Charities collecting in museums, shopping centres and schools find that people walk past a fixed collection box. They need a coin bank robot with a glowing head. While it waits, it pulses its head light in red, green or blue, waves a flag and calls out. A coin earns thanks and a short random drive among the visitors, and the robot backs away from whatever it touches. It works indoors on hard floors and thin carpet, among small children who lean on it and grab the flag. A volunteer empties it with a key and no tools, and coins must stay inside if it is picked up or turned over.

The maker is a small product workshop with machining, sheet work, printing, plastics forming and paint in house. Moulders, casters, spring makers and board assemblers are within reach.

| Need | Target or limit |
|---|---|
| Volume | 50 a year |
| Size, flag stowed | 350 x 350 mm, 450 mm high |
| Mass, empty | 3.5 kg at most |
| Coins | British, 18 to 28.5 mm across, up to 3.2 mm thick |
| Takings | accepts 1 kg of mixed coins; carries 2 kg |
| Drive | 10 to 20 s at 0.1 to 0.2 m/s; ramps of 1 in 20 |
| Touch | reacts at 2 N or less, from ahead or abeam |
| Collision | 35 N, low on a front corner |
| Leaning child | 100 N down on the head |
| Underside | skirt at most 20 mm up; nothing below 8 mm |
| Flag | survives being bent over 90 degrees any way |
| Supply | AA cells from the charities' own chargers: 4.8 V, 6 W at most, 2 hours |
| Cost | £450 a unit; £5,000 for all tooling |

## Design

**What the floor and the children ask**

I allow 2.5 kg for the empty robot, so with 2 kg of coins it weighs about 45 N. A ramp of 1 in 20 takes 2.2 N, and rolling on thin carpet perhaps as much again. The structural cases are 100 N on the head and 35 N on a front corner. Coordinates below are x forward from the body's axis, y to the left and z up from the floor.

Four fixed wheels would scrub in every turn and could rock on an uneven floor. I take two driven wheels at x = 82, on a 170 mm track, and a swivel caster behind at x = -48. Three contacts always stand, and the two motors also steer.

The wheels are 70 mm. At 40 rpm they give π x 0.07 x 40/60 = 0.15 m/s. The ramp case needs 4.4 N x 0.035 m / 2 = 0.08 N m per wheel. A 25 mm gearmotor of about 130:1 gives 0.15 N m rated and 0.48 N m stalled. The 40 rpm is its free speed on 4.8 V; the ramp takes a sixth of it and leaves 0.12 m/s. The path is random, so I need no encoders.

The skirt limit keeps the body low, with its foot at 13 mm. A 42 mm caster under a flat base would lift base, coin box and deck by 28 mm, out of the height the coins need to fall. So the caster stands up inside a printed well, and hoods over the wheels keep floor dirt out of the body.

The base is 5 mm ABS, milled in one set-up so that both motor brackets line up. The brackets are 2.5 mm aluminium, cut and bent. With a full box and a child leaning over the middle of the head, at about x = 20, each wheel carries about 40 N, 23 mm outboard of the bracket's first screw row. There the section is 21.6 mm wide between the holes: 40 x 23 / (21.6 x 2.5²/6) = 41 MPa, against a yield of about 190. If the child leans on one side of the brow, near x = 80 and y = 50, the wheel on that side takes about 90 N, and the same sum gives 92 MPa. Sheet of 1.5 mm would yield there, at 256 MPa, and 2 mm would come near it, at 144. The thick foot and its wide bend would foul the motor, so each foot stands in a pocket 1 mm deep in the base.

**Getting a coin from the back to the middle**

The slot is in the back, so the robot drives away from the hand that fed it. It stands at z = 297 and passes 4 x 32 mm. A box straight below it would lie outside the body's foot, which ends at x = -83. It would also hang its load behind the caster. So a flat chute carries the coin forward while it drops 158 mm, at 50 degrees, to a box between the wheels and the caster. Its 4.5 x 32 mm channel keeps coins on edge, past an infrared light gate.

A coin arriving on edge needs room to fall flat, or it stands in the chute. The lid therefore has a 30 mm hood that rises through a window in the deck. From the box's liner to the end of the slot's walls is 87 mm. Less a 28.5 mm coin, that leaves 58 mm of heap. Those walls reach 9 mm into the hood, so that coins slide past them when the robot is tipped. The lid has two slots half a turn apart, because the box fits either way round.

The coins' weight should not hang on a lock. A cross handle under the box rests on the base, its long arms, 83 mm from tip to tip, spanning a 76 mm opening, and the locked hatch only covers it. To empty it: fold the flag up out of the way, lay the robot on its back, unlock and open the hatch, give the handle a quarter turn, and draw the box out. Socket screws in the box's lid would call for a hex key, so two low knurled screws hold it and turn by hand. Their heads are 2.5 mm high and fit the 3 mm between lid and deck.

**Skins that are also feelers**

The body is an egg, about 138 mm deep behind the axis at mid-height but only 83 at the foot. Formed in one piece from above, it would lock on its tool. I split it down the middle, with 1.5 degrees of draft on each half. Moulds for the body halves, panels and head would swallow the £5,000 many times over. Vacuum forming, in 2.5 mm ABS for the body and 2 mm for the panels, needs only simple tools, and paint hides the filled seam. Internal brackets and housings are mostly printed, and most flat pieces are laser-cut, with no tooling at all.

For touch, distance sensors would miss a thin chair leg between beams. I let two front panels, each wrapping a corner and facing 42 degrees off the nose, be the bumpers. On an upright hinge, a push in line with the pin would turn nothing. So each panel hangs from a level pin at z = 205, square to the way it faces, and a push from ahead or abeam swings it in. The travel is 1.5 degrees, or 3.5 mm at z = 70.

A 0.6 mm wire spring gives 3.4 N at 41 mm below the pin. At z = 70 that is 3.4 x 41/135 = 1.0 N square on, or 1.5 N from abeam, before the panel's weight, friction and the switch. In the 35 N collision, 26 N acts square to the panel, and a shoulder 79.5 mm below the pin takes 26 x 135/79.5 = 44 N, so the microswitch never takes the blow.

Each panel is bonded to a printed ABS carrier. Its two pegs pass through 25 mm holes in the body into the lever, and one long screw from below pins both.

**Head and flag**

The head is 1.8 mm frosted PETG over one three-colour lamp board, 56 mm across. A white plate below the lamp throws light back up. A printed silver collar joins head and body.

The flag drive sits on a sunk plate in the left of the back, with the main switch. The weight of mast and cloth asks about 0.01 N m; the micro servo gives 0.06 rated and 0.18 stalled. The mast pivots at z = 205 and is 192 mm long, so folded down its tip clears the floor by 13 mm. A rigid mast would put a child's whole pull into the servo. I put a close-wound spring at its foot, and a spindle with its own bearing takes pushes and pulls along its axis and most of a side pull.

**Power and wiring**

Four 2700 mAh NiMH cells hold 13 Wh: 13/6 = 2.2 hours at full draw, before their own loss. The motors run straight from the cells, and a converter makes 5 V for the rest. The main switch cuts every drive. The cells have a plug type of their own, so it fits no other socket. Servo and gate share a three-way plug, so I give them one pin order and a swap harms neither. Leads rise from the base through two bushings in the deck.

**Putting it together and taking it apart**

Base, drives, caster, speaker, cell bay and box guide go together first. Then comes the deck on four posts, with boards and bumper frames. The bonded and painted body, with chute and head in it, is lowered over them, and a funnel on the deck leads in the chute's nose. Four screws from below hold the body and one more each panel. The last four leads are plugged through the port in the back before its plate goes on. Service runs the other way.

**Check against the brief**

- Size: met; 401 mm high and about 305 mm each way, counting the flag's cloth, which stands out past the left flank.
- Mass: estimated at 2.5 kg; to be weighed.
- Coins: met; 0.8 mm to spare in thickness, 3.5 mm in diameter.
- Takings: I estimate 1.1 kg before coins back up, a thin margin; to be tested. The drives have torque for 2 kg; box and handle under 20 N are to be tested.
- Drive: speed met at 4.8 V, at 0.12 to 0.15 m/s, and ramp torque met. At 4.2 V a ramp slows it to about 0.10 m/s; if trials show less, it must park sooner. Run time is set in software; to be tested.
- Touch: I expect 1 to 1.7 N from a wall, which meets the panel low down; to be tested. Missed for an edge that strikes higher: halfway up to the pin it takes twice the force, and above the pin nothing trips. Nothing senses on the flanks behind the panels or at the back. Each panel must move straight in instead of swinging on its pin, so that it trips alike at any height, and further panels of this kind must cover the flanks; their trip forces are to be tested, and they add mass and cost. The back may go without, since the brief asks for touch only from ahead or abeam.
- Collision: the stop's shoulder sees under 2 MPa on average, more at its lower edge, where the lever lands first; panel and pegs are to be tested.
- Leaning child: missed. The brackets hold, at 92 MPa under a lean on the side of the brow. But a lean out to one side, beyond the line from wheel to caster, tips the robot until its skirt meets the floor. Two casters must replace the single one, set wide enough apart to keep such a lean between the wheels; speaker, cell bay and rear blocks must make room, which is still to be laid out, and grip on an uneven floor is to be tested. The model still lacks these casters and the panels that touch calls for, whose guides are also to be laid out, and it can't be released without them. Head, bonds and the gearmotors' bushes are to be tested.
- Underside: met; skirt at 13 mm, lowest point the hatch hinge at 10.8 mm.
- Flag: to be tested.
- Supply: 4.8 V met. I estimate 6 W while it drives and speaks. Both motors starting freely would take 2 x 1 A x 4.8 V = 9.6 W, so the control board holds each to 0.3 A. Together they then take at most 2 x 0.3 A x 4.8 V = 2.9 W, and sound, lamp and the rest about 3 W: 5.9 W. With the 3 W a guess, that isn't shown to stay under 6 W; it must be measured, and the motors' limit lowered if it is over. The 0.3 A leaves each motor up to 0.3 x 0.48 = 0.14 N m, against the ramp's 0.08; whether it still starts on a ramp is to be tested. While the robot waits, a child who holds the flag stalls its servo at 0.7 A; with sound and lamp that would make 1.2 A x 5 V = 6 W before the converter's loss, and so too much. So it waves and calls out by turns: servo and lamp take 0.8 A x 5 V = 4 W before that loss. Full draw without a pause loses another 0.5 W in cells and leads: 13/6.5 = 2.0 hours, with nothing left for ageing. Waiting takes 1.7 W, so driving half the time gives 13/4.1 = 3.2 hours, met on paper with new cells.
- Emptying: met; the box comes out with the key alone, and its lid's screws turn by hand. Keeping coins in when turned over: missed as drawn. The heap then rises past the slots' 9 mm walls, and a coin on edge can run out through the chute, or fall through the spare slot among the boards. A one-way flap and a cover for the spare slot must be added and tested; the model has neither.
- Volume and cost: not costed; parts, labour and tools must be priced before release. Forming, printing and laser cutting serve both.

One weakness stays open. Motor, bumper, switch and speaker leads share a two-way plug, and lamp and sound leads a four-way one. Colour tells the kinds apart, but not left from right. They lie behind the fuse, and swapped sides show when each wheel and bumper is tried alone. Whether a swap of lamp and sound does harm is to be tested. The sound lead must get a five-way plug at the control board, and each two-way plug a mark that matches its socket; the model doesn't have these yet.

design.py (build123d, millimetres) builds the pieces and their assembly, and ends with product, the parts list, where each made piece names the folder of its shop programs. Its other words: bodies: what moves as one, the first standing still; joins: how the copies of a body hold; joints: a tree, each at 0 in the pose drawn; after: joints that move first; holds_by: the pair that keeps a setting, or hand, or load; lifted: off the floor for this move; stops: copies that meet at the end of a range; followers: pushed along until they touch; rolls: how it runs on the floor; springs: their two ends; cables: drawn only; order: each copy with the way it comes from, and how far; show: about six seconds of the product at work; comes_out: pulls right out; along: threaded on before the wire is fixed; carries: the load of its use; yearly: how many are made in a year; spec: the ratings, loads, sizes and flows of such a product; drives: what moves each axis; tools: tool points with their payload. Part 1 of 3:

FILE: design.py
import functools
import math

from build123d import *

# x is forward, y the robot's left, z up.

# ---------------------------------------------------------------- the skin
# Each tuple holds the control values of a smooth curve, from the lowest section to the highest.
# body
FLOOR_GAP = 13
BODY_TOP = 335
BODY_FAN = 22  # the sections fan forward from level to this angle
BODY_BACK = (-83, -135, -129, -175, -116, -66)
BODY_FRONT = (151, 154, 159, 146, 121, 99)
BODY_HALF = (121, 123, 134, 119, 98, 79)
BODY_FULL_BACK, BODY_FULL_FRONT = (3.7, 3.1, 3.5, 2.1), (3.2, 5.1, 2.9, 1.9)  # 2 is an ellipse, 5 nearly square
DRAFT = 1.5  # each half leans in from the seam
WALL, BOND = 2.5, 0.1  # formed wall and bond line
NECK_LINE = ((-80, 357), (15, 302), (110, 285))  # the collar's lower edge seen from the side (x, z)
COLLAR_LINE = ((-80, 370), (15, 310), (110, 290))  # its upper edge

# head
HEAD_Z = 311
HEAD_TILT = 29
HEAD_WALL = 1.8
HEAD_RISE = (0, 56, 76, 91, 91)
HEAD_BACK = (-77, -74, -58, -38, 16)
HEAD_FRONT = (90, 87, 89, 70, 16)
HEAD_HALF = (82, 79, 80, 54, 0)
HEAD_FULL_BACK, HEAD_FULL_FRONT = (2.0, 2.0, 1.9), (2.3, 2.35, 2.1)
HEAD = Pos(0, 0, HEAD_Z) * Rot(0, HEAD_TILT, 0)

# eyes
EYE_D = 8
EYE_H = 1.2
EYE_LAND = 0.5
EYE_SHANK = 6
EYE_LONG = 3
EYE_HOLE = 6.1
EYE_ROW, EYE_TURN = 0.73, 17.5  # section and angle on the head

# panels
PANEL_WALL = 2
PANEL_SHIFT = (12, 6.5)  # a panel is the body's corner moved out by so much
PANEL_TURN = 42  # it faces this far off the nose
PANEL_EDGE = ((-94, 13), (-105, 71), (-104, 145), (-90, 212), (-66, 256), (-23, 272), (23, 257), (61, 215), (70, 147), (58, 76), (22, 13))  # seen square on (across, z)
PANEL = Rot(0, 0, PANEL_TURN) * Plane.YZ.location

# collar
COLLAR_PROUD = 0.6
COLLAR_DEPTH = 8
COLLAR_PLAY = 0.4
COLLAR_SEAT = 5
NECK_SCREWS = ((83, 0), (-33, 66), (-33, -66))

# seam strips
STRIP_WIDE = 20
STRIP_T = 3
FRONT_STRIP = (38, 246)
BACK_STRIP = (24, 232)
HOOK_X = -124.5
HOOK_Z = 150

# ---------------------------------------------------------------- fasteners
CLEAR = 3.4
PILOT = 2.3
FINE_PILOT = 1.7
BOSS_D = 8.4
THUMB_HEAD = (12, 2.5)  # DIN 653 M3; it fits the 3 between the box's lid and the deck
INSERT_D = 4
INSERT_LONG = 6
CLINCH_D = 4.2
STANDOFF_H = 10
BOARD_T = 1.6
BOARD_HOLE = 3.2

# ---------------------------------------------------------------- chassis and running gear
# base plate
BASE_Z = 14
BASE_T = 5
BASE_PLAY = 0.7
CUT_R = 3.2
ACCESS_D = 9
BASE_TOP = BASE_Z + BASE_T

# fixing blocks
FRONT_FIX = (139, 20)
REAR_FIX = (-68, 47)
BLOCK_H = 18
BLOCK_REACH = 8
REAR_FLOAT = 1  # the rear screws stand in slots, which take up the formed shell's scatter in length
TENON_HOLE = 4  # each block finds its place by two tenons in jig-drilled holes of the shell, which are filled and painted over
TENON_Z = BASE_TOP + BLOCK_H / 2
FRONT_TENON, REAR_TENON = 22, 4.5  # from the block's middle

# deck and posts
DECK_Z = 108
DECK_T = 3
POST_D = 8
POST_THREAD = 8
POST_HOLE = 10.5
POST_CHAMFER = 0.5
DECK_TOP = DECK_Z + DECK_T
POSTS = ((-25, 41), (-25, -41), (104, 44), (104, -44))
DECK_EDGE = ((-46, 86), (77, 86), (122, 36))  # the left half
DECK_HOLES, CABLE_HOLE, CABLE_BORE = ((78, 0), (-34, -57)), 15.9, 12.7  # a plug, 8.5 across its corners, passes beside the other wires; the cells' plug, 12.3 across, goes first
CABLE_CLIP_AT, CABLE_CLIP_Z = (-32, -8), 3

# wheels
AXLE_X = 82
TRACK = 170
WHEEL_D = 70
TYRE_WIDE = 15
RIM_D = 62
RIM_WIDE = 11
WEB_T = 3
AXLE_Z = WHEEL_D / 2

# geared motors
MOTOR_FACE = 72
MOTOR_D = 25
MOTOR_LONG = 54
MOTOR_PITCH = 17  # 25GA-370 face
MOTOR_BOSS = 7
MOTOR_TAG = 8
SHAFT_D = 4
SHAFT_FLAT = 1.5

# motor brackets
BRACKET_T = 2.5
BRACKET_R = 2.5
BRACKET_SINK, BRACKET_PLAY = 1, 0.3  # the foot stands in a pocket of the base, so that its bend clears the motor
BRACKET_Z = BASE_TOP - BRACKET_SINK
BRACKET_WIDE = 30
BRACKET_FOOT = 31
BRACKET_CORNER = 3
BRACKET_TOP, BOSS_HOLE = AXLE_Z - BRACKET_Z + BRACKET_WIDE / 2, MOTOR_BOSS + 0.2
BRACKET_HOLES = ((-9, -10), (9, -10), (-9, -24), (9, -24))

# hubs
HUB_OUT = 5
HUB_D = 13
HUB_LONG = 5.5
FLANGE_D = 24
FLANGE_T = 5
SPIGOT_D = 10
SPIGOT_LONG = 2.5
HUB_CIRCLE = 17
HUB_FACE, HUB_CHAMFER = HUB_LONG + FLANGE_T, 0.4
HUB_SCREWS = [(HUB_CIRCLE / 2 * math.cos(a), HUB_CIRCLE / 2 * math.sin(a)) for a in map(math.radians, (90, 210, 330))]

# wheel guards
GUARD_PLAY, GUARD_T = 2.5, 1.8
GUARD_SCREWS = ((-11, 15), (11, 15))

# caster
CASTER_X = -48
CASTER_D = 30
CASTER_WIDE = 12
CASTER_TRAIL = 10
CASTER_H = 42
CASTER_T = 1.5
CASTER_HOLES = (23, 30)
WELL_D = 55
WELL_T = 2.4
WELL_ROOF = 9
WELL_SCREWS = ((-14, -30), (14, -30), (-14, 30), (14, 30))

# ---------------------------------------------------------------- coin box, cells and speaker
# coin box
BOX_AT = (25, -8)
BOX_SIZE = (74, 84, 71)  # 0.43 litre inside with the lid's hood
BOX_T = 1.8
BOX_FLOOR = 2.4
BOX_R = 5
BOX_PLAY = 0.6
LINER_T = 3
GUIDE_H, GUIDE_SCREWS = 50, ((-42, -22), (-42, 28), (42, 21))

# its lid
LID_T = 3
LID_LIP, LID_PLAY = 2, 0.3
HOOD_SIZE, HOOD_H = (BOX_SIZE[0], 36), 30  # it rises through the deck between the boards, so that a coin has room to fall flat above the heap
HOOD_PLAY = 1.5
HOOD_WINDOW = (HOOD_SIZE[0] + 2 * HOOD_PLAY, HOOD_SIZE[1] + 2 * HOOD_PLAY)  # in the deck
LID_SCREWS = ((30, -35), (-30, 35))
LEDGE_R, LEDGE_H = 11, 7  # in two corners of the box, for the lid's screws
LID_SLOT, LID_SLOT_AT = (54, 5), (3, -BOX_AT[1])  # under the chute's nose; a twin lies half a turn on, since box and lid fit either way round
LID_BEVEL = 1.5
LID_THROAT = 9  # the slot's walls reach so far into the box that coins slide past it when the box is tipped

# its catch, a cross handle underneath: the long arms rest on the base, and a quarter turn frees them
CATCH_H = 12
CATCH_ARM, CATCH_GRIP = (83, 8), (4, 60)
CATCH_HUB = 14
CATCH_TURN = 90
CATCH_STOP_R, CATCH_STOP_D, CATCH_STOP_PLAY = 16, 4, 0.3
CATCH_BOSS = 8
CATCH_WINDOW = (39, CATCH_H + 0.6)  # in the guide
SHOULDER_D, SHOULDER_LONG, SHOULDER_THREAD = 4, 8, 7  # ISO 7379
CATCH_WASHER_D, CATCH_WASHER_T, CATCH_WASHER_FITTED = 8, 1.5, 1.2  # rubber, squeezed under the screw's head: its friction keeps the catch set

# hatch
HATCH_PLAY = 0.5
HATCH_T = 4.4  # it stays clear of the box's catch, and carries no coins
LUG_END = 34.5
KNUCKLE_R = 3.2
KNUCKLE_LONG = 50
HATCH_PIN = (3, 75)
HATCH_PIN_CHAMFER = 0.3
LUG_HOLE = 3.1
KNUCKLE_HOLE = 3.2
HATCH_HINGE = (BOX_SIZE[1] / 2 + 4.5, -BASE_T)  # y from the middle of the box, z from the top of the base

# lock
LOCK_AT = (-1, -59)
LOCK_D = 12  # 12 mm cam lock
LOCK_FLATS = 10.6
LOCK_LONG = 14
CAM_REACH = 22
CAM_TOP = LOCK_LONG + 1.6
TONGUE = (-29, 11, -72)  # x from, x to, y to

# cell bay
BAY_AT = (6, 78)
HOLDER_SIZE = (63, 58, 17.5)
BAY_PLAY = 0.5
BAY_T = 2.4
BAY_ROOF = 8.5
DOOR_T = 3
DOOR_EAR = 6
BAY_H, HOLDER_FLOOR = HOLDER_SIZE[2] + 2, 1.4
CELL_D = 14.3  # IEC R6
CELL_LONG = 50.3
CELL_PITCH = 15.3
CELL_Z = 8.3
DOOR_SCREWS = ((-37, 15), (37, -15))
BAY_SCREWS = ((-37, -15), (37, -28))
HOLDER_SCREWS = ((-CELL_PITCH / 2, 12), (CELL_PITCH / 2, -12))
BAY_LEADS = (24, -22)

# speaker
SPEAKER_AT = (-36, -74)
SPEAKER_D = 50
SPEAKER_RIM = 2.5
SPEAKER_CONE = 44
GASKET_T, GASKET_FITTED = 3, 2
CLAMP_H = 10
CLAMP_SCREWS, GRILLE_D = ((-16, 26), (16, -26)), 6.5
GRILLE = [(r * math.cos(math.tau * k / count), r * math.sin(math.tau * k / count)) for r, count in ((0, 1), (9, 6), (18, 12)) for k in range(count)]

# ---------------------------------------------------------------- bumpers
# hinge: level and square to the way that the panel faces, so that a push from ahead or from the side swings the panel in
HINGE_AT = (107, -30)  # outward and across, as the panel is seen square on
HINGE_Z = 205
BUMP = 1.5  # 3.5 at the panel's belly, 5 at its foot
PIN_D = 4
PIN_HOLE = 4.1
PIN_LONG = 52
CLIP_D = 3.2
CLIP_T = 0.6

# frame; from here on x runs outward, y across and z up, from the middle of the hinge
FRAME_BACK = -28
FRAME_WALL = 3.6
FRAME_WIDE = 46
FRAME_FOOT, FOOT_T = DECK_TOP - HINGE_Z, 6.5
CHEEK_END = -9
LUG_R = 7
LUG_T = 6
PIN_GRIP = FRAME_WIDE + 0.6
PIN_GROOVE = 0.7
PIN_CHAMFER = 0.4
FRAME_SCREWS = ((-18, -13), (-18, 13), (1, 13))
FRAME_PILOT = 6.2  # round the head of the post's screw, which places the frame

# lever
BARREL_R = 5.5
LEVER_T = 6
LEVER_WIDE = FRAME_WIDE - 2 * LUG_T - 0.6
LEVER_END = -86
EAR = 6  # round the trip screw

# the panel's pegs
PEG, PEG_WIDE = 8, 16
PEG_Z = (-65, -17)
PEG_END = 2
PEG_HOLE = 25  # in the shell; the pegs pass it aslant, and swing clear of its edge
SOCKET, SOCKET_WIDE = 16, 24
SOCKET_END = 21
PEG_LOCK = 14
LOCK_WEB = 7

# the panel's carrier: a spine and two bows, bonded to the panel all along
RIB_SHIFT = (5, 2)  # they fill what lies between the panel and the panel moved in by so much
RIB_ROUND = 1
BOW_H = 16
BOW_CENTRE = -70  # the bows' ends point at this place, and so stand square to the panel
BOWS = ((-153, -30, 22), (PEG_Z[0], -30, 45))  # z, angle from, angle to
SPINE_WIDE, SPINE_TOP = 24, -5

# stop and spring
STOP_AT = (0, -79.5)
STOP_D = 9
STOP_NECK = 6
STOP_WASHER_T = 0.8
SPRING_AT = (0, -41)
SPRING_D = 8
SPRING_WIRE = 0.6
SPRING_COILS = 7
SPRING_FREE = 30  # 3.4 N as fitted: twice what the panel's weight asks, and the switch trips at 1 to 1.7 N on the panel
SPRING_POCKET = 2.5
SPRING_FITTED = -BARREL_R + SPRING_POCKET - FRAME_BACK - FRAME_WALL

# switch
MICRO_PITCH = 9.5  # subminiature microswitch
MICRO_T = 6.4
MICRO_TAGS = {"common": 8, "open": 0, "closed": -8}
MICRO_SEAT = 8
LEAF_ROOT = (8, 8)
LEAF_LONG = 16
TRIP_AT = (-(FRAME_WIDE + MICRO_T) / 2, STOP_AT[1])
MICRO_AT = (-20, TRIP_AT[1] + LEAF_LONG - LEAF_ROOT[1])  # x and z
TRIP_X = -9.5  # the screw's tip, set so that the switch clicks 0.8 before the lever meets its stop
TRIP_LONG = 16

# ---------------------------------------------------------------- coin path, service port and flag
# slot
SLOT_Z = 297
SLOT = (4, 32)  # passes coins to 28.5 across and 3.2 thick
BEZEL_WIDE, BEZEL_SPAN = 10.4, (-28.5, 19.5)  # its nose in the shell; the span is measured from the middle of the slot
BEZEL_BACK = 28
CHUTE_SLOPE = 50

# chute
CHANNEL = (4.5, 32)
CHUTE_T = 3
CHUTE_RIB = 2.4
CHUTE_START = 14
BEZEL_FACE = 26
CHUTE_END_Z = DECK_Z + HOOD_H + 1
CHUTE_EDGE, CHUTE_SIDE = CHANNEL[1] / 2 + CHUTE_RIB, CHANNEL[0] / 2 + CHUTE_T
COVER_SCREWS = ((48, 21), (125, 21), (180, 21), (76, -21), (165, -21))
CHUTE_FIX = (0, -23.5)  # one screw from outside, under the slot
FIX_GRIP, FIX_BORE = 7, 6
FIX_LUG = (12, 9)

# funnel round the chute's nose; it bridges the lid's hood on two legs
FUNNEL_X = BOX_AT[0]
FUNNEL_H = 8
FUNNEL_DROP = 5  # it ends 1 over the box's lid
FUNNEL_T = 2
FUNNEL_THROAT = (64, 2 * CHUTE_SIDE + 0.8)
FUNNEL_FLARE = (10, 6)
FUNNEL_SPIGOT = (FUNNEL_THROAT[0] + 2 * FUNNEL_T, FUNNEL_THROAT[1] + 2 * FUNNEL_T)
FUNNEL_LEG = 4
FUNNEL_TENON, FUNNEL_PLAY = (2, 10), 0.2  # under each leg, in a notch of the deck's window

# light gate
GATE_S = 112
BEAM_N = -8  # the beam runs 8 above the rolling edge
BEAM_D = 2.4
GATE_N = -26
GATE_LUG, GATE_PILOT = (8, 9), 8.5
GATE_PITCH = 26
OPTO_Y = 8.3
GATE_SCREWS = ((-GATE_PITCH / 2, -CHUTE_T / 2), (GATE_PITCH / 2, -CHUTE_T / 2))

# service port in the left of the back; its plate carries the flag drive and the main switch
PORT_TURN = 20  # it faces this far to the left of the tail
PORT_AT = (117, 14, 180)  # the plate's inner face: outward, across and up
PORT_SIZE, PORT_R = (76, 96), 11
PORT_WALL, PORT_ROUND = 1.8, 0.6
PORT_FLANGE = 6
PORT_LEDGE, PORT_LEDGE_T = 2.5, INSERT_LONG
PORT_SCREWS = (54, 74)
PLATE_T, PLATE_PLAY = 2.4, 0.3

# main switch
SWITCH_AT = (12, -14)
SWITCH_CUT = (12.7, 19)
SWITCH_PLAY = 0.2

# flag drive
FLAG_AT = (-16, 25)  # the mast stands 80 to the left of the coin slot
FLAG_SWING = (-10, 50)  # outward from upright, so that the mast stays 50 clear of the way to the slot
SERVO_SIZE = (22.8, 12.2)  # MG90S micro servo
SERVO_OFFSET = -5.5
SERVO_PITCH = 28
SPLINE_D, SPLINE_ROOT, SPLINE_TEETH = 4.8, 4.4, 20
SPLINE_PILOT, SPLINE_PLAY = 4.5, 0.04
SPLINE_TOP = 11.7
SERVO_FLANGE, SERVO_PILOT = 2.5, 8
SERVO_BLOCK = (35, 17, 17)
SERVO_SCREWS = ((SERVO_OFFSET - SERVO_PITCH / 2, 0), (SERVO_OFFSET + SERVO_PITCH / 2, 0))

BOSS_OUT, BOSS_TOP = 18, 24
SEAL_ROOM, SEAL_H = 13, 3
END_FLOAT = 0.2
SPINDLE_D = 8
SPINDLE_HOLE = 8.1
SPINDLE_START = 8.6
SPINDLE_CHAMFER = 0.4
SPLINE_END, SPLINE_ROOM = SPLINE_TOP + 0.7, SPLINE_TOP + 1.1
SPINDLE_CLIP = (12.3, 6, 0.7)  # DIN 6799: outside, groove, thickness
SPINDLE_GROOVE = (14, 14.8)
FORK_D = 16
FORK_Z = (BOSS_TOP + END_FLOAT, BOSS_TOP + END_FLOAT + 12.5)
FORK_FLOOR = FORK_Z[0] + 3
FORK_GAP = 7.6
FORK_FLATS = 11.5
FOLD_Z = FORK_FLOOR + 5
FOLD_HOLE = 3.1

# mast and cloth
MAST_SOCKET_T = 6
MAST_SOCKET_LONG = 22
MAST_D = 3
MAST_HOLE = 3.1
MAST_ROOT = 8
WHIP_D, WHIP_WIRE, WHIP_LONG = 5.5, 1.2, 46
WHIP_GRIP = 8
MAST_START = MAST_SOCKET_LONG + WHIP_LONG - WHIP_GRIP
MAST_TIP = 192
FRICTION_T = 1
CLOTH = (100, 70)
CLOTH_T = 0.5
CLOTH_TOP = MAST_TIP - 8
SLEEVE_R = 1.55
SLEEVE_TURN = 270

# ---------------------------------------------------------------- boards
XH_PITCH = 2.5  # JST XH
XH_HOLE = 1
PLUG_TOP = 9.8
VH_PITCH = 3.96  # JST VH, for the cells alone, so that their plug fits no other socket
VH_HOLE, VH_POST = 1.7, 1.14
VH_LONG, VH_BASE, VH_TOP = VH_PITCH + 3.9, 3.2, 16.5
CONTROL_AT = (10, 47)
CONTROL_SIZE = (100, 70)
CONTROL_HOLES = (90, 60)
CELL_SOCKET = (2, 43, 20, 90)
CONTROL_SOCKETS = {"left motor": (2, 43, 10, 90), "right motor": (2, 43, 0, 90), "left bumper": (2, 43, -10, 90), "right bumper": (2, 43, -20, 90),
                   "servo": (3, -43, -17, 90), "gate": (3, -43, -3, 90), "lamp": (4, -43, 13, 90), "sound": (4, -22, -29, 0), "switch": (2, -31, 30, 0)}  # ways, x, y, turn
SOUND_AT = (5, -52)
SOUND_SIZE = (56, 44)
SOUND_HOLES = (48, 36)
SOUND_IN = (-10, 17)
SOUND_OUT = (-23, 0)
GATE_BOARD, GATE_SOCKET = (-19, 33, -12, 17), (3, 25, 11, 0)  # x from, x to, y from, y to
LAMP_X = 20
LAMP_D = 56
LAMP_SOCKET = (4, -19, 0, 90)
LAMP_SCREWS = [(22 * math.cos(a), 22 * math.sin(a)) for a in map(math.radians, (0, 120, 240))]
NECK_T = 3


# ---------------------------------------------------------------- the skin's surfaces
def blend(controls, u):
    n = len(controls) - 1
    return sum(math.comb(n, i) * u**i * (1 - u) ** (n - i) * value for i, value in enumerate(controls))


def oval(back, front, half, full_back, full_front, turn, lean=0.0):
    """The point of a rounded oblong that lies at that turn (radians) from its nose."""
    c, s = math.cos(turn), math.sin(turn)
    n = (full_back + full_front) / 2 + (full_front - full_back) / 2 * c
    r = (abs(c) ** n + abs(s) ** n) ** (-1 / n)
    return (back + front) / 2 + ((front - back) / 2 - lean * half * r * s) * r * c, half * r * s


def fan(u):
    return math.radians(BODY_FAN) * u * abs(u)


def body_at(u, turn):
    sizes = (blend(c, u) for c in (BODY_BACK, BODY_FRONT, BODY_HALF, BODY_FULL_BACK, BODY_FULL_FRONT))
    x, y = oval(*sizes, turn, math.tan(math.radians(DRAFT)))
    return Vector(x * math.cos(fan(u)), y, FLOOR_GAP + (BODY_TOP - FLOOR_GAP) * u - x * math.sin(fan(u)))


def head_at(u, turn):
    sizes = (blend(c, u) for c in (HEAD_BACK, HEAD_FRONT, HEAD_HALF, HEAD_FULL_BACK, HEAD_FULL_FRONT))
    return Vector(*oval(*sizes, turn), blend(HEAD_RISE, u))


def outward(surface, u, turn, step=1e-4):
    return (surface(u, turn + step) - surface(u, turn - step)).cross(surface(u + step, turn) - surface(u - step, turn)).normalized()


def body_point(u, turn, inset=0.0):
    """The point that lies inset under the body's skin, in the plane of section u."""
    normal, axis = outward(body_at, u, turn), Vector(math.sin(fan(u)), 0, math.cos(fan(u)))
    level = normal - axis * normal.dot(axis)
    return body_at(u, turn) - level * (inset / level.dot(level))


def spline(points, closed=False):
    return Edge.make_spline(points, periodic=closed, parameters=list(range(len(points) + closed)))


def closed_by_lines(curve, *corners):
    ends = [curve @ 1, *corners, curve @ 0]
    return Wire([curve, *(Edge.make_line(a, b) for a, b in zip(ends, ends[1:]))])


def steps(first, last, count):
    return [first + (last - first) * k / count for k in range(count + 1)]


def half_rib(u, inset):
    points = [body_point(u, turn, inset) for turn in steps(0, math.pi, 24)]
    points[0].Y = points[-1].Y = 0
    return points


@functools.cache
def body(inset, low, high):
    """The whole egg between two sections."""
    ribs = [half_rib(u, inset) for u in steps(low, high, max(4, round(14 * (high - low))))]
    return Solid.make_loft([Wire([spline(rib), spline([Vector(p.X, -p.Y, p.Z) for p in rib[::-1]])]) for rib in ribs])


@functools.cache
def half_body(inset, low, high, past=0):
    """The egg's left half; with past, it runs so far across the seam."""
    wires = []
    for u in steps(low, high, 14):
        rib = half_rib(u, inset)
        flare = (rib[0] - rib[-1]).normalized() * past / 10
        beyond = (rib[-1] - flare - Vector(0, past, 0), rib[0] + flare - Vector(0, past, 0)) if past else ()
        wires.append(closed_by_lines(spline(rib), *beyond))
    return Solid.make_loft(wires)


@functools.cache
def corner(inset, spare=0):
    """The body's left front corner, moved out to where the panel stands, in the panel's own frame."""
    turns = steps(math.radians(-16 - spare), math.radians(100 + spare), 16)
    ribs = [[body_point(u, turn, inset) + Vector(*PANEL_SHIFT) for turn in turns] for u in steps(-0.06 - spare / 200, 0.98 + spare / 200, 14)]
    place = Plane(PANEL)
    return Solid.make_loft([closed_by_lines(spline([place.to_local_coords(p) for p in rib])) for rib in ribs])


@functools.cache
def dome(inset, low=0.0):
    """The head, in its own frame."""
    wires = []
    for u in (*steps(low, 0.9, 12), 0.95, 0.985):
        points = [head_at(u, turn) - outward(head_at, u, turn) * inset for turn in steps(math.pi, 3 * math.pi, 32)[:-1]]
        height = sum(p.Z for p in points) / len(points)
        wires.append(Wire([spline([Vector(p.X, p.Y, height) for p in points], True)]))
    return Solid.make_loft(wires)


def above(line):
    """All that lies above an arc of the side view."""
    with BuildPart() as room:
        with BuildSketch(Plane.XZ):
            with BuildLine():
                arc = ThreePointArc(*line)
                Polyline(arc @ 1, (line[2][0], 420), (line[0][0], 420), arc @ 0)
            make_face()
        extrude(amount=150, both=True)
    return room.part


def back_x(z):
    """Where the back's skin crosses the middle plane at that height."""
    low, high = 0.0, 1.0
    for _ in range(30):
        middle = (low + high) / 2
        low, high = (middle, high) if body_at(middle, math.pi).Z < z else (low, middle)
    return body_at(low, math.pi).X


def skin_at(place, direction):
    """The skin's tangent plane where a line from that place inside leaves the body."""
    line = Axis(place, direction)
    point, normal = max(body(0, 0, 1.04).find_intersection_points(line), key=lambda hit: hit[0].dot(line.direction))
    return Plane(point, z_dir=normal)


def head_rim(back, front=None, half=None, full=0.0):
    """The outline of the head's rim, grown by so much."""
    sizes = (HEAD_BACK[0] - back, HEAD_FRONT[0] + (front or back), HEAD_HALF[0] + (half or back), HEAD_FULL_BACK[0], HEAD_FULL_FRONT[0] + full)
    return Face(Wire([spline([Vector(*oval(*sizes, turn)) for turn in steps(math.pi, 3 * math.pi, 32)[:-1]], True)]))


def grid(size):
    return [(i * size[0] / 2, j * size[1] / 2) for i in (-1, 1) for j in (-1, 1)]


def both_sides(x, y):
    return [(x, y), (x, -y)]


def shifted(origin, points):
    return [(origin[0] + x, origin[1] + y) for x, y in points]


def slab(x, y, z, mode=Mode.ADD):
    """A block between two values on each axis."""
    with Locations((min(x), min(y), min(z))):
        Box(*(abs(b - a) for a, b in (x, y, z)), align=Align.MIN, mode=mode)


UP = (Align.CENTER, Align.CENTER, Align.MIN)
DOWN = (Align.CENTER, Align.CENTER, Align.MAX)
CUT = Mode.SUBTRACT

# ---------------------------------------------------------------- where the units stand
FLIP = Rot(180, 0, 0)
SIDES = [Pos(AXLE_X, 0, 0) * Rot(0, 0, turn) for turn in (0, 180)]
BRACKETS = [side * Pos(0, MOTOR_FACE, BRACKET_Z) for side in SIDES]
MOTORS = [side * Pos(0, MOTOR_FACE, AXLE_Z) * Rot(-90, 0, 0) for side in SIDES]
HUBS = [motor * Pos(0, 0, HUB_OUT) for motor in MOTORS]
GUARDS = [side * Pos(0, TRACK / 2, BASE_TOP) for side in SIDES]
CASTER = Pos(CASTER_X, 0, 0)
BOX = Pos(*BOX_AT, BASE_TOP)
BOX_SEAT = BOX * Pos(0, 0, CATCH_H)
LID = BOX_SEAT * Pos(0, 0, BOX_SIZE[2])
LOCK = BOX * Pos(*LOCK_AT, -BASE_T)
BAY = Pos(*BAY_AT, BASE_TOP)
SPEAKER = Pos(*SPEAKER_AT, BASE_TOP)
HANDS = (1, -1)
BUMPERS = [Rot(0, 0, hand * PANEL_TURN) * Pos(HINGE_AT[0], hand * HINGE_AT[1], HINGE_Z) for hand in HANDS]
MICROS = [bumper * Pos(MICRO_AT[0], hand * TRIP_AT[0], MICRO_AT[1]) * Rot(90, 0, 0) for bumper, hand in zip(BUMPERS, HANDS)]
SLOT_AT = Pos(round(back_x(SLOT_Z)), 0, SLOT_Z)
SLOPE = Rot(0, CHUTE_SLOPE, 0)
CHUTE = SLOT_AT * SLOPE  # x runs down the chute
GATE = CHUTE * Pos(GATE_S, 0, GATE_N)
PORT = Rot(0, 0, -PORT_TURN) * Pos(-PORT_AT[0], *PORT_AT[1:]) * Plane((0, 0, 0), (0, -1, 0), (-1, 0, 0)).location  # z runs out of the back, y is up
ON_PLATE = Pos(FLAG_AT) * Rot(0, 0, 90)
FLAG = PORT * ON_PLATE  # x is up
ACROSS = Rot(0, 0, 90)  # the servo lies across the plate
FOLD = FLAG * Pos(0, 0, FOLD_Z)  # the mast is folded down behind the back
CONTROL = Pos(*CONTROL_AT, DECK_TOP + STANDOFF_H)
SOUND = Pos(*SOUND_AT, DECK_TOP + STANDOFF_H)
NECK = HEAD * Pos(0, 0, -COLLAR_DEPTH - NECK_T)
LAMP = NECK * Pos(LAMP_X, 0, NECK_T + STANDOFF_H)
EYES = [Plane(head_at(EYE_ROW, turn), z_dir=outward(head_at, EYE_ROW, turn)) for turn in (math.radians(hand * EYE_TURN) for hand in HANDS)]
PEG_HOLES = [skin_at((BUMPERS[0] * Pos(0, 0, z)).position, BUMPERS[0].x_axis.direction) for z in PEG_Z]
FRONT_TENONS = [Plane(skin_at((0, hand * FRONT_TENON, TENON_Z), (1, 0, 0)).origin, z_dir=(1, 0, 0)) for hand in HANDS]
REAR_SEAT = skin_at((0, REAR_FIX[1], TENON_Z), (-1, 0, 0))
REAR_TENONS = [Plane(skin_at((0, REAR_FIX[1] + hand * REAR_TENON, TENON_Z), (-1, 0, 0)).origin, z_dir=REAR_SEAT.z_dir) for hand in HANDS]
TENON_HOLES = [FRONT_TENONS[0], *REAR_TENONS]  # in the left half
SHELL_SCREWS = both_sides(*FRONT_FIX) + both_sides(*REAR_FIX)


def flat_places(places, points):
    return [tuple((place * Pos(x, y)).position)[:2] for place in places for x, y in points]


BASE_SCREWS = {"well": flat_places([CASTER], WELL_SCREWS), "guide": shifted(BOX_AT, GUIDE_SCREWS), "guards": flat_places(GUARDS, GUARD_SCREWS),
               "bay": shifted(BAY_AT, BAY_SCREWS), "speaker": shifted(SPEAKER_AT, CLAMP_SCREWS)}
DECK_STANDOFFS = shifted(CONTROL_AT, grid(CONTROL_HOLES)) + shifted(SOUND_AT, grid(SOUND_HOLES))
DECK_FRAME_SCREWS = [point for bumper, hand in zip(BUMPERS, HANDS) for point in flat_places([bumper], [(x, hand * y) for x, y in FRAME_SCREWS])]
PEG_LOCKS = flat_places(BUMPERS, [(PEG_LOCK, 0)])


# ---------------------------------------------------------------- shell, head and panels
def port_outline(grow=0.0):
    with BuildSketch() as outline:
        RectangleRounded(PORT_SIZE[0] + 2 * grow, PORT_SIZE[1] + 2 * grow, PORT_R + grow)
    return outline.sketch


@functools.cache
def half_shell():
    with BuildPart() as shell:
        add(half_body(0, 0, 1.04))
        add(half_body(WALL, -0.03, 1.07, 4), mode=CUT)
        add(above(NECK_LINE), mode=CUT)
        with Locations(CHUTE * Pos(0, 0, BEZEL_SPAN[0])):  # half of the opening for the slot's bezel
            Box(60, BEZEL_WIDE, BEZEL_SPAN[1] - BEZEL_SPAN[0], align=UP, mode=CUT)
        with Locations(*PEG_HOLES):  # behind the panel
            Cylinder(PEG_HOLE / 2, 16, mode=CUT)
        with Locations(*TENON_HOLES):
            Cylinder(TENON_HOLE / 2, 10, mode=CUT)
    return shell.part


def make_shell_left():
    with BuildPart() as shell:
        add(half_shell())
        extrude(PORT * port_outline(), 40, mode=CUT)  # service port
    return shell.part


def mirrored(part, about=Plane.XZ):
    with BuildPart() as other:
        add(mirror(part, about, mode=Mode.PRIVATE))
    return other.part


def make_shell_right():
    return mirrored(half_shell())


def panel_outline():
    with BuildSketch() as outline:
        with BuildLine():
            edge = Spline(*PANEL_EDGE)
            Line(edge @ 1, edge @ 0)
        make_face()
    return outline.sketch


@functools.cache
def make_panel_left():
    with BuildPart() as panel:
        add(corner(0))
        add(corner(PANEL_WALL, 6), mode=CUT)
        extrude(panel_outline(), 200, dir=(0, 0, 1), mode=Mode.INTERSECT)
    return panel.part


def make_panel_right():
    return mirrored(make_panel_left(), Plane.YZ)


def make_head():
    with BuildPart() as head:
        add(dome(0))
        add(dome(HEAD_WALL, -0.02), mode=CUT)
        with Locations(*EYES):
            Cylinder(EYE_HOLE / 2, 10, mode=CUT)
    return head.part


def make_eye():
    with BuildPart() as eye:
        with BuildSketch(Plane.XZ):
            with BuildLine():
                Polyline((EYE_D / 2, EYE_LAND), (EYE_D / 2, 0), (EYE_SHANK / 2, 0), (EYE_SHANK / 2, -EYE_LONG), (0, -EYE_LONG), (0, EYE_H))
                TangentArc((0, EYE_H), (EYE_D / 2, EYE_LAND), tangent=(1, 0))
            make_face()
        revolve(axis=Axis.Z)
    return eye.part


def make_collar():
    to_head = HEAD.inverse()
    with BuildPart() as kept:
        add(to_head * Pos(0, 0, BOND) * above(NECK_LINE))
        extrude(Pos(0, 0, -COLLAR_DEPTH) * head_rim(0.6, 3, 1.3, 0.05), 45)  # spigot in the shell's neck
    with BuildPart() as collar:
        add(to_head * body(-COLLAR_PROUD, 0.74, 1.08))
        add(to_head * above(COLLAR_LINE), mode=CUT)
        add(kept.part, mode=Mode.INTERSECT)
        extrude(Pos(0, 0, -BOND) * head_rim(COLLAR_PLAY), 50, mode=CUT)  # seat of the head
        extrude(head_rim(-COLLAR_SEAT), 20, both=True, mode=CUT)
        with Locations(*((x, y, -COLLAR_DEPTH) for x, y in NECK_SCREWS)):
            Cylinder(BOSS_D / 2 + 0.3, COLLAR_DEPTH - 0.6, align=UP)
            Cylinder(INSERT_D / 2, COLLAR_DEPTH - 0.6, align=UP, mode=CUT)
    return collar.part


def make_neck_plate():
    with BuildPart() as plate:
        with BuildSketch():
            add(head_rim(-0.5))
            with Locations(*NECK_SCREWS, *shifted((LAMP_X, 0), LAMP_SCREWS)):
                Circle(CLEAR / 2, mode=CUT)
            with Locations((LAMP_X + LAMP_SOCKET[1] - 4, 0)):  # the lamp's plug is reached through here
                RectangleRounded(24, 24, 5, mode=CUT)
        extrude(amount=NECK_T)
    return plate.part


def lining(x, y, z, thick=None):
    """What a block leaves inside the shell's bond line; with thick, only a skin of it."""
    with BuildPart() as part:
        slab(x, y, z)
        add(body(WALL + BOND, -0.03, 1.04), mode=Mode.INTERSECT)
        if thick:
            add(body(WALL + BOND + thick, -0.03, 1.04), mode=CUT)
    return part.part


def make_front_strip():
    with BuildPart() as strip:
        add(lining((111, 170), (-STRIP_WIDE / 2, STRIP_WIDE / 2), FRONT_STRIP, STRIP_T))
    return strip.part


def make_back_strip():
    with BuildPart() as strip:
        add(lining((-150, -87.5), (-STRIP_WIDE / 2, STRIP_WIDE / 2), BACK_STRIP, STRIP_T))
        with BuildSketch(Plane.XY.offset(HOOK_Z)):  # hook for the loom
            with Locations((HOOK_X, 0)):
                Rectangle(14, STRIP_WIDE)
                RectangleRounded(8, STRIP_WIDE - 4.8, 1, mode=CUT)
            with Locations((HOOK_X + 2, STRIP_WIDE / 2)):
                Rectangle(3.6, 8, mode=CUT)
        extrude(amount=4, both=True)
    return strip.part


def make_front_block():
    with BuildPart() as block:
        add(lining((FRONT_FIX[0] - BLOCK_REACH, 170), (-FRONT_FIX[1] - 9, FRONT_FIX[1] + 9), (BASE_TOP, BASE_TOP + BLOCK_H)))
        with Locations(*FRONT_TENONS):  # one in each half, which they bring level
            Cylinder(TENON_HOLE / 2 - BOND, 2 * WALL, align=DOWN)
        with Locations(*((x, y, BASE_TOP) for x, y in both_sides(*FRONT_FIX))):
            Cylinder(INSERT_D / 2, INSERT_LONG + 3, align=UP, mode=CUT)
    return block.part


def make_rear_block_left():
    with BuildPart() as block:
        add(lining((-91, REAR_FIX[0] + BLOCK_REACH - 1), (REAR_FIX[1] - 9, REAR_FIX[1] + 9), (BASE_TOP, BASE_TOP + BLOCK_H)))
        with Locations(*REAR_TENONS):
            Cylinder(TENON_HOLE / 2 - BOND, 2 * WALL, align=DOWN)
        with Locations((*REAR_FIX, BASE_TOP)):
            Cylinder(INSERT_D / 2, INSERT_LONG + 3, align=UP, mode=CUT)
    return block.part


def make_rear_block_right():
    return mirrored(make_rear_block_left())


def make_port_frame():
    """A well that sinks the plate so far that the flag's fork stays inside the line of the back."""
    skin = lambda inset: PORT.inverse() * body(inset, 0.2, 0.8)
    with BuildPart() as flange:
        extrude(Pos(0, 0, -PORT_LEDGE_T) * port_outline(PORT_FLANGE), 40)
        add(skin(WALL + BOND), mode=Mode.INTERSECT)
        add(skin(WALL + BOND + STRIP_T), mode=CUT)
    with BuildPart() as frame:
        extrude(Pos(0, 0, -PORT_LEDGE_T) * port_outline(-BOND), 40)
        add(skin(0), mode=Mode.INTERSECT)
        add(flange.part)
        extrude(port_outline(-BOND - PORT_WALL), 40, mode=CUT)
        under_flange, _, rim = frame.faces().filter_by(GeomType.BSPLINE).sort_by(Axis.Z)
        fillet(under_flange.edges() + rim.inner_wires()[0].edges(), PORT_ROUND)
        with BuildSketch():
            add(port_outline(-BOND - PORT_WALL - PORT_LEDGE))
            with GridLocations(PORT_SCREWS[0] + BOSS_D, PORT_SCREWS[1] + BOSS_D, 2, 2):
                RectangleRounded(2 * BOSS_D, 2 * BOSS_D, BOSS_D / 2, mode=CUT)
            with Locations(*grid(PORT_SCREWS)):
                Circle(INSERT_D / 2)
        extrude(amount=-PORT_LEDGE_T, mode=CUT)
    return frame.part


# ---------------------------------------------------------------- chassis
def hatch_outline(play, hinge_side):
    """The box's footprint with the lock's tongue, about the middle of the box."""
    x, y = BOX_SIZE[0] / 2 + play, BOX_SIZE[1] / 2 + play
    near, far, tip = TONGUE[0] - play, TONGUE[1] + play, TONGUE[2] - play
    with BuildSketch() as outline:
        Polygon((x, hinge_side), (-x, hinge_side), (-x, -y), (near, -y), (near, tip), (far, tip), (far, -y), (x, -y), align=None)
        fillet(outline.vertices(), CUT_R)
    return outline.sketch


def door_outline(play):
    with BuildSketch() as outline:
        RectangleRounded(HOLDER_SIZE[0] + 2 * play, HOLDER_SIZE[1] + 2 * play, CUT_R)
        for x, y in DOOR_SCREWS:
            with Locations((x - math.copysign(DOOR_EAR, x), y)):
                SlotCenterToCenter(2 * DOOR_EAR, 2 * (DOOR_EAR + play - BAY_PLAY))
    return outline.sketch


def base_holes():
    return [*both_sides(*FRONT_FIX), *POSTS, *flat_places(BRACKETS, BRACKET_HOLES), *(p for group in BASE_SCREWS.values() for p in group)]


def make_base():
    rib = half_rib(0, WALL + BASE_PLAY)
    edge = Face(Wire([spline([Vector(p.X, p.Y) for p in rib] + [Vector(p.X, -p.Y) for p in rib[-2:0:-1]], True)]))
    with BuildPart() as base:
        with BuildSketch():
            add(edge)
            with Locations(*both_sides(AXLE_X, TRACK / 2)):
                RectangleRounded(WHEEL_D - 2, TYRE_WIDE + 4, CUT_R, mode=CUT)
            with Locations((CASTER_X, 0)):
                Circle(WELL_D / 2, mode=CUT)
            with Locations(BOX_AT):
                add(hatch_outline(2 * HATCH_PLAY, HATCH_HINGE[0] + KNUCKLE_R + 0.6), mode=CUT)
            with Locations(BAY_AT):
                add(door_outline(BAY_PLAY), mode=CUT)
            with Locations(*base_holes()):
                Circle(CLEAR / 2, mode=CUT)
            with Locations(*shifted(SPEAKER_AT, GRILLE)):
                Circle(GRILLE_D / 2, mode=CUT)
            with Locations(*PEG_LOCKS):  # a driver reaches the panels' screws through these
                Circle(ACCESS_D / 2, mode=CUT)
            with Locations(*both_sides(*REAR_FIX)):
                SlotCenterToCenter(2 * REAR_FLOAT, CLEAR, mode=CUT)
        extrude(amount=BASE_T)
        near, far = MOTOR_FACE - BRACKET_FOOT - BRACKET_PLAY, TRACK / 2
        with BuildSketch(Plane.XY.offset(BASE_T)):  # pockets for the brackets' feet, open to the wheels
            with Locations(*both_sides(AXLE_X, (near + far) / 2)):
                RectangleRounded(BRACKET_WIDE + 2 * BRACKET_PLAY, far - near, CUT_R)
        extrude(amount=-BRACKET_SINK, mode=CUT)
    return base.part


def make_deck():
    with BuildPart() as deck:
        with BuildSketch() as plan:
            Polygon(*((x, -y) for x, y in DECK_EDGE), *DECK_EDGE[::-1], align=None)
            fillet(plan.vertices(), 6)
            with Locations(*POSTS, *DECK_STANDOFFS, *DECK_FRAME_SCREWS):
                Circle(CLEAR / 2, mode=CUT)
            with Locations(*DECK_HOLES):
                Circle(CABLE_HOLE / 2, mode=CUT)
            with Locations(BOX_AT):
                RectangleRounded(*HOOD_WINDOW, BOX_R, mode=CUT)
            with Locations((FUNNEL_X, 0)):
                RectangleRounded(HOOD_WINDOW[0] + 2 * (FUNNEL_TENON[0] + FUNNEL_PLAY), FUNNEL_TENON[1] + 2 * FUNNEL_PLAY, FUNNEL_PLAY, mode=CUT)
        extrude(amount=DECK_T)
    return deck.part


def make_post():
    with BuildPart() as post:
        Cylinder(POST_D / 2, DECK_Z - BASE_TOP, align=UP)
        chamfer(post.edges().filter_by(GeomType.CIRCLE), POST_CHAMFER)
        for end in (Location(), Pos(0, 0, DECK_Z - BASE_TOP) * FLIP):
            with Locations(end):
                Cylinder(1.5, POST_THREAD, align=UP, mode=CUT)  # M3
                Cylinder(1.25, POST_HOLE, align=UP, mode=CUT)
    return post.part


def make_motor_bracket():
    with BuildPart() as bracket:
        with BuildSketch(Plane.YZ) as section:
            Polygon((-BRACKET_FOOT, 0), (BRACKET_T, 0), (BRACKET_T, BRACKET_TOP), (0, BRACKET_TOP), (0, BRACKET_T), (-BRACKET_FOOT, BRACKET_T), align=None)
            fillet(section.vertices().sort_by_distance((BRACKET_T, 0))[0], BRACKET_R + BRACKET_T)
            fillet(section.vertices().sort_by_distance((0, BRACKET_T))[0], BRACKET_R)
        extrude(amount=BRACKET_WIDE / 2, both=True)
        fillet(bracket.edges().filter_by(Axis.Y).group_by(Axis.Z)[-1] + bracket.edges().filter_by(Axis.Z).group_by(Axis.Y)[0], BRACKET_CORNER)
        with Locations(*BRACKET_HOLES):
            Cylinder(CLINCH_D / 2, 10, mode=CUT)
        with BuildSketch(Plane.XZ):
            with Locations((0, AXLE_Z - BRACKET_Z)):
                Circle(BOSS_HOLE / 2)
                with GridLocations(MOTOR_PITCH, 0, 2, 1):
                    Circle(CLEAR / 2)
        extrude(amount=5, both=True, mode=CUT)
    return bracket.part


def make_wheel_hub():
    with BuildPart() as hub:
        with BuildSketch(Plane.XZ) as section:
            Polygon((SHAFT_D / 2, 0), (HUB_D / 2, 0), (HUB_D / 2, HUB_LONG), (FLANGE_D / 2, HUB_LONG), (FLANGE_D / 2, HUB_FACE), (SPIGOT_D / 2, HUB_FACE),
                    (SPIGOT_D / 2, HUB_FACE + SPIGOT_LONG), (SHAFT_D / 2, HUB_FACE + SPIGOT_LONG), align=None)
            rows = section.vertices().group_by(Axis.Y)
            chamfer([*rows[0], rows[-1].sort_by(Axis.X)[-1], *section.vertices().group_by(Axis.X)[-1]], HUB_CHAMFER)
        revolve(axis=Axis.Z)
        with Locations(*HUB_SCREWS):
            Cylinder(1.5, 40, mode=CUT)  # M3
        with Locations(Pos(0, 0, HUB_LONG / 2) * Rot(90, 0, 0)):
            Cylinder(1.5, HUB_D, align=UP, mode=CUT)  # M3 set screw on the shaft's flat
    return hub.part


def make_wheel():
    with BuildPart() as wheel:
        with BuildSketch(Plane.XY.offset(HUB_FACE + WEB_T)):
            Circle(RIM_D / 2)
            Circle(RIM_D / 2 - 3.6, mode=CUT)
        extrude(amount=-RIM_WIDE)
        with BuildSketch(Plane.XY.offset(HUB_FACE)):
            Circle(RIM_D / 2 - 1)
            Circle(SPIGOT_D / 2 + 0.1, mode=CUT)
            with Locations(*HUB_SCREWS):
                Circle(CLEAR / 2, mode=CUT)
            with PolarLocations(20, 6):
                Circle(5.5, mode=CUT)
        extrude(amount=WEB_T)
    return wheel.part


def make_wheel_guard():
    def hood(reach):
        side, rise = reach * math.tan(math.radians(22.5)), AXLE_Z - BASE_TOP
        return Face(Wire.make_polygon([(-reach, 0, 0), (reach, 0, 0), (reach, 0, rise + side), (side, 0, rise + reach), (-side, 0, rise + reach), (-reach, 0, rise + side)]))

    inner, half = WHEEL_D / 2 + GUARD_PLAY, TYRE_WIDE / 2 + GUARD_PLAY
    with BuildPart() as guard:
        extrude(hood(inner + GUARD_T), half + GUARD_T, both=True)
        with Locations(*GUARD_SCREWS):
            Cylinder(BOSS_D / 2, AXLE_Z - BASE_TOP + inner + GUARD_T, align=UP)
            Cylinder(PILOT / 2, 10, align=UP, mode=CUT)
        extrude(hood(inner), half, both=True, mode=CUT)
        slab((-BRACKET_WIDE / 2 - 1, BRACKET_WIDE / 2 + 1), (-20, 0), (0, BRACKET_TOP + 1), CUT)
    return guard.part


def make_caster_well():
    seat = CASTER_H - BASE_TOP
    with BuildPart() as well:
        with BuildSketch():
            Circle(WELL_D / 2 + WELL_T)
            with Locations(*WELL_SCREWS):
                Circle(BOSS_D / 2)
        extrude(amount=seat + WELL_ROOF)
        Cylinder(WELL_D / 2, seat, align=UP, mode=CUT)
        with Locations(*WELL_SCREWS):
            Cylinder(PILOT / 2, 10, align=UP, mode=CUT)
        with Locations(*grid(CASTER_HOLES)):
            Cylinder(PILOT / 2, seat + WELL_ROOF, align=UP, mode=CUT)
    return well.part


def box_outline(inset=0.0):
    with BuildSketch() as outline:
        RectangleRounded(BOX_SIZE[0] - 2 * inset, BOX_SIZE[1] - 2 * inset, BOX_R - inset)
    return outline.sketch


LEDGES = [(math.copysign(BOX_SIZE[0] / 2 - 3, x), math.copysign(BOX_SIZE[1] / 2 - 3, y)) for x, y in LID_SCREWS]


def make_coin_box():
    end = math.degrees(CATCH_STOP_PLAY / CATCH_STOP_R)
    with BuildPart() as room:
        extrude(Pos(0, 0, BOX_FLOOR) * box_outline(BOX_T), BOX_SIZE[2])
        with Locations(*((x, y, BOX_SIZE[2] - LEDGE_H) for x, y in LEDGES)):
            Cylinder(LEDGE_R, 2 * LEDGE_H, align=UP, mode=CUT)
            Cone(0, LEDGE_R, LEDGE_R, align=DOWN, mode=CUT)
        Cylinder(BOSS_D / 2, CATCH_BOSS, align=UP, mode=CUT)
    with BuildPart() as box:
        extrude(box_outline(), BOX_SIZE[2])
        chamfer(box.faces().sort_by(Axis.Z)[0].edges(), 0.5)
        add(room.part, mode=CUT)
        with Locations(*((x, y, BOX_SIZE[2]) for x, y in LID_SCREWS)):
            Cylinder(INSERT_D / 2, INSERT_LONG + 1, align=DOWN, mode=CUT)
        Cylinder(INSERT_D / 2, CATCH_BOSS, align=UP, mode=CUT)
        with BuildSketch():  # its ends stop the catch
            with BuildLine():
                track = CenterArc((0, 0), CATCH_STOP_R, end, CATCH_TURN - 2 * end)
            SlotArc(track, CATCH_STOP_D + 2 * CATCH_STOP_PLAY)
        extrude(amount=BOX_FLOOR, mode=CUT)
    return box.part

def make_box_lid():
    with BuildPart() as lid:
        extrude(box_outline(), LID_T)
        chamfer(lid.faces().sort_by(Axis.Z)[-1].edges(), 1)
        with BuildSketch():  # lip inside the box's rim
            add(box_outline(BOX_T + LID_PLAY))
            add(box_outline(2 * BOX_T + LID_PLAY), mode=CUT)
            with Locations(*LEDGES):
                Circle(LEDGE_R + 1, mode=CUT)
            Rectangle(*HOOD_SIZE, mode=CUT)
        extrude(amount=-LID_LIP)
        with BuildSketch():  # hood
            RectangleRounded(*HOOD_SIZE, BOX_R)
        extrude(amount=HOOD_H + LID_T)
        chamfer(lid.faces().sort_by(Axis.Z)[-1].edges(), 1)
        with BuildSketch():
            RectangleRounded(HOOD_SIZE[0] - 2 * BOX_T, HOOD_SIZE[1] - 2 * BOX_T, BOX_R - BOX_T)
        extrude(amount=HOOD_H, mode=CUT)
        with PolarLocations(0, 2), Locations((*LID_SLOT_AT, HOOD_H + LID_T)):
            Box(LID_SLOT[0] + 2 * BOX_T, LID_SLOT[1] + 2 * BOX_T, LID_T + LID_THROAT, align=DOWN)
            Box(*LID_SLOT, LID_T + LID_THROAT, align=DOWN, mode=CUT)
        chamfer([edge for mouth in lid.faces().sort_by(Axis.Z)[-1].inner_wires() for edge in mouth.edges()], LID_BEVEL)
        with Locations(*((x, y, LID_T) for x, y in LID_SCREWS)):
            Cylinder(CLEAR / 2, LID_T, align=DOWN, mode=CUT)
    return lid.part


def make_box_catch():
    with BuildPart() as catch:
        with BuildSketch():
            RectangleRounded(*CATCH_ARM, 1.5)
            RectangleRounded(*CATCH_GRIP, 1.5)
            Circle(CATCH_HUB / 2)
            Circle(SHOULDER_D / 2 + 0.15, mode=CUT)
        extrude(amount=CATCH_H)
        Cylinder(CATCH_WASHER_D / 2 + 0.6, CATCH_H - SHOULDER_LONG + CATCH_WASHER_FITTED, align=UP, mode=CUT)
        with Locations((CATCH_STOP_R, 0, CATCH_H)):
            Cylinder(CATCH_STOP_D / 2, BOX_FLOOR - 0.4, align=UP)
    return catch.part


def make_box_liner():
    with BuildPart() as liner:
        with BuildSketch():
            add(box_outline(BOX_T + 0.5))
            Circle(BOSS_D / 2 + 0.5, mode=CUT)
        extrude(amount=LINER_T)
    return liner.part


def make_box_guide():
    x, y = BOX_SIZE[0] / 2 + BOX_PLAY, BOX_SIZE[1] / 2 + BOX_PLAY
    with BuildPart() as guide:
        with BuildSketch():
            RectangleRounded(2 * (x + BOX_T), 2 * (y + BOX_T), BOX_R + BOX_PLAY + BOX_T)
            RectangleRounded(2 * x, 2 * y, BOX_R + BOX_PLAY, mode=CUT)
        extrude(amount=GUIDE_H)
        chamfer(guide.faces().sort_by(Axis.Z)[0].inner_wires()[0].edges(), 0.6)
        Box(2 * (x + BOX_T), *CATCH_WINDOW, align=UP, mode=CUT)
        with Locations(*GUIDE_SCREWS):
            Cylinder(BOSS_D / 2, GUIDE_H, align=UP)
        slab((-KNUCKLE_LONG / 2 - 0.4, KNUCKLE_LONG / 2 + 0.4), (y - 1, y + 9), (0, 0.6), CUT)
        for hand in HANDS:  # the hatch's hinge lugs reach down into the base
            span = (hand * (KNUCKLE_LONG / 2 + 0.4), hand * LUG_END)
            slab(span, (HATCH_HINGE[0] - KNUCKLE_R, HATCH_HINGE[0] + KNUCKLE_R), (HATCH_HINGE[1], GUIDE_H))
            with Locations((sum(span) / 2, *HATCH_HINGE)):
                Cylinder(KNUCKLE_R, abs(span[1] - span[0]), rotation=(0, 90, 0))
        with Locations((0, *HATCH_HINGE)):
            Cylinder(LUG_HOLE / 2, 90, rotation=(0, 90, 0), mode=CUT)
        with Locations(*GUIDE_SCREWS):
            Cylinder(PILOT / 2, 10, align=UP, mode=CUT)
    return guide.part


def lock_section(play):
    with BuildSketch() as section:
        Circle(LOCK_D / 2 + play)
        Rectangle(LOCK_FLATS + 2 * play, 20, mode=Mode.INTERSECT)
    return section.sketch


def make_hatch():
    with BuildPart() as hatch:
        with BuildSketch(Plane.XY.offset(-BASE_T)):
            add(hatch_outline(HATCH_PLAY, HATCH_HINGE[0] - KNUCKLE_R - 0.5))
            with Locations((0, HATCH_HINGE[0] - 3)):
                Rectangle(KNUCKLE_LONG, 6)
            with Locations(LOCK_AT):
                add(lock_section(0.15), mode=CUT)
        extrude(amount=HATCH_T)
        with Locations((0, *HATCH_HINGE)):
            Cylinder(KNUCKLE_R, KNUCKLE_LONG, rotation=(0, 90, 0))
            Cylinder(KNUCKLE_HOLE / 2, 90, rotation=(0, 90, 0), mode=CUT)
    return hatch.part


def make_hatch_pin():
    with BuildPart() as pin:
        Cylinder(HATCH_PIN[0] / 2, HATCH_PIN[1], align=UP)
        chamfer(pin.edges().filter_by(GeomType.CIRCLE), HATCH_PIN_CHAMFER)
    return pin.part


def make_cell_bay():
    x, y = HOLDER_SIZE[0] + 2 * BAY_PLAY, HOLDER_SIZE[1] + 2 * BAY_PLAY
    with BuildPart() as bay:
        with BuildSketch():
            RectangleRounded(x + 2 * BAY_T, y + 2 * BAY_T, 1 + BAY_T)
            with Locations(*DOOR_SCREWS, *BAY_SCREWS):
                Circle(BOSS_D / 2)
        extrude(amount=BAY_H + BAY_ROOF)
        with BuildSketch():
            RectangleRounded(x, y, 1)
        extrude(amount=BAY_H, mode=CUT)
        with Locations(*DOOR_SCREWS):
            Cylinder(INSERT_D / 2, INSERT_LONG + 2, align=UP, mode=CUT)
        with Locations(*BAY_SCREWS):
            Cylinder(PILOT / 2, 10, align=UP, mode=CUT)
        with Locations(*HOLDER_SCREWS):
            Cylinder(PILOT / 2, 40, align=UP, mode=CUT)
        with Locations(BAY_LEADS):
            Cylinder(4.5, 40, align=UP, mode=CUT)
    return bay.part


def make_cell_door():
    with BuildPart() as door:
        with BuildSketch():
            add(door_outline(0.1))
            with Locations(*DOOR_SCREWS):
                Circle(CLEAR / 2, mode=CUT)
        extrude(amount=DOOR_T)
    return door.part


def make_speaker_clamp():
    with BuildPart() as clamp:
        with BuildSketch():
            Circle(SPEAKER_D / 2 + 2.6)
            with Locations(*CLAMP_SCREWS):
                Circle(BOSS_D / 2)
                Circle(PILOT / 2, mode=CUT)
            Circle(SPEAKER_D / 2 - 2, mode=CUT)
        extrude(amount=CLAMP_H)
        Cylinder(SPEAKER_D / 2 + 0.3, GASKET_FITTED + SPEAKER_RIM, align=UP, mode=CUT)
    return clamp.part


def make_speaker_gasket():
    with BuildPart() as gasket:
        with BuildSketch():
            Circle(SPEAKER_D / 2)
            Circle(SPEAKER_CONE / 2, mode=CUT)
        extrude(amount=GASKET_T)
    return gasket.part


# ---------------------------------------------------------------- bumpers, about the middle of the left hinge
def along_x(x, at):
    return Pos(x, *at) * Rot(0, 90, 0)


def either_side(size, middle=0):
    return middle - size / 2, middle + size / 2


ALONG_Y = Rot(-90, 0, 0)
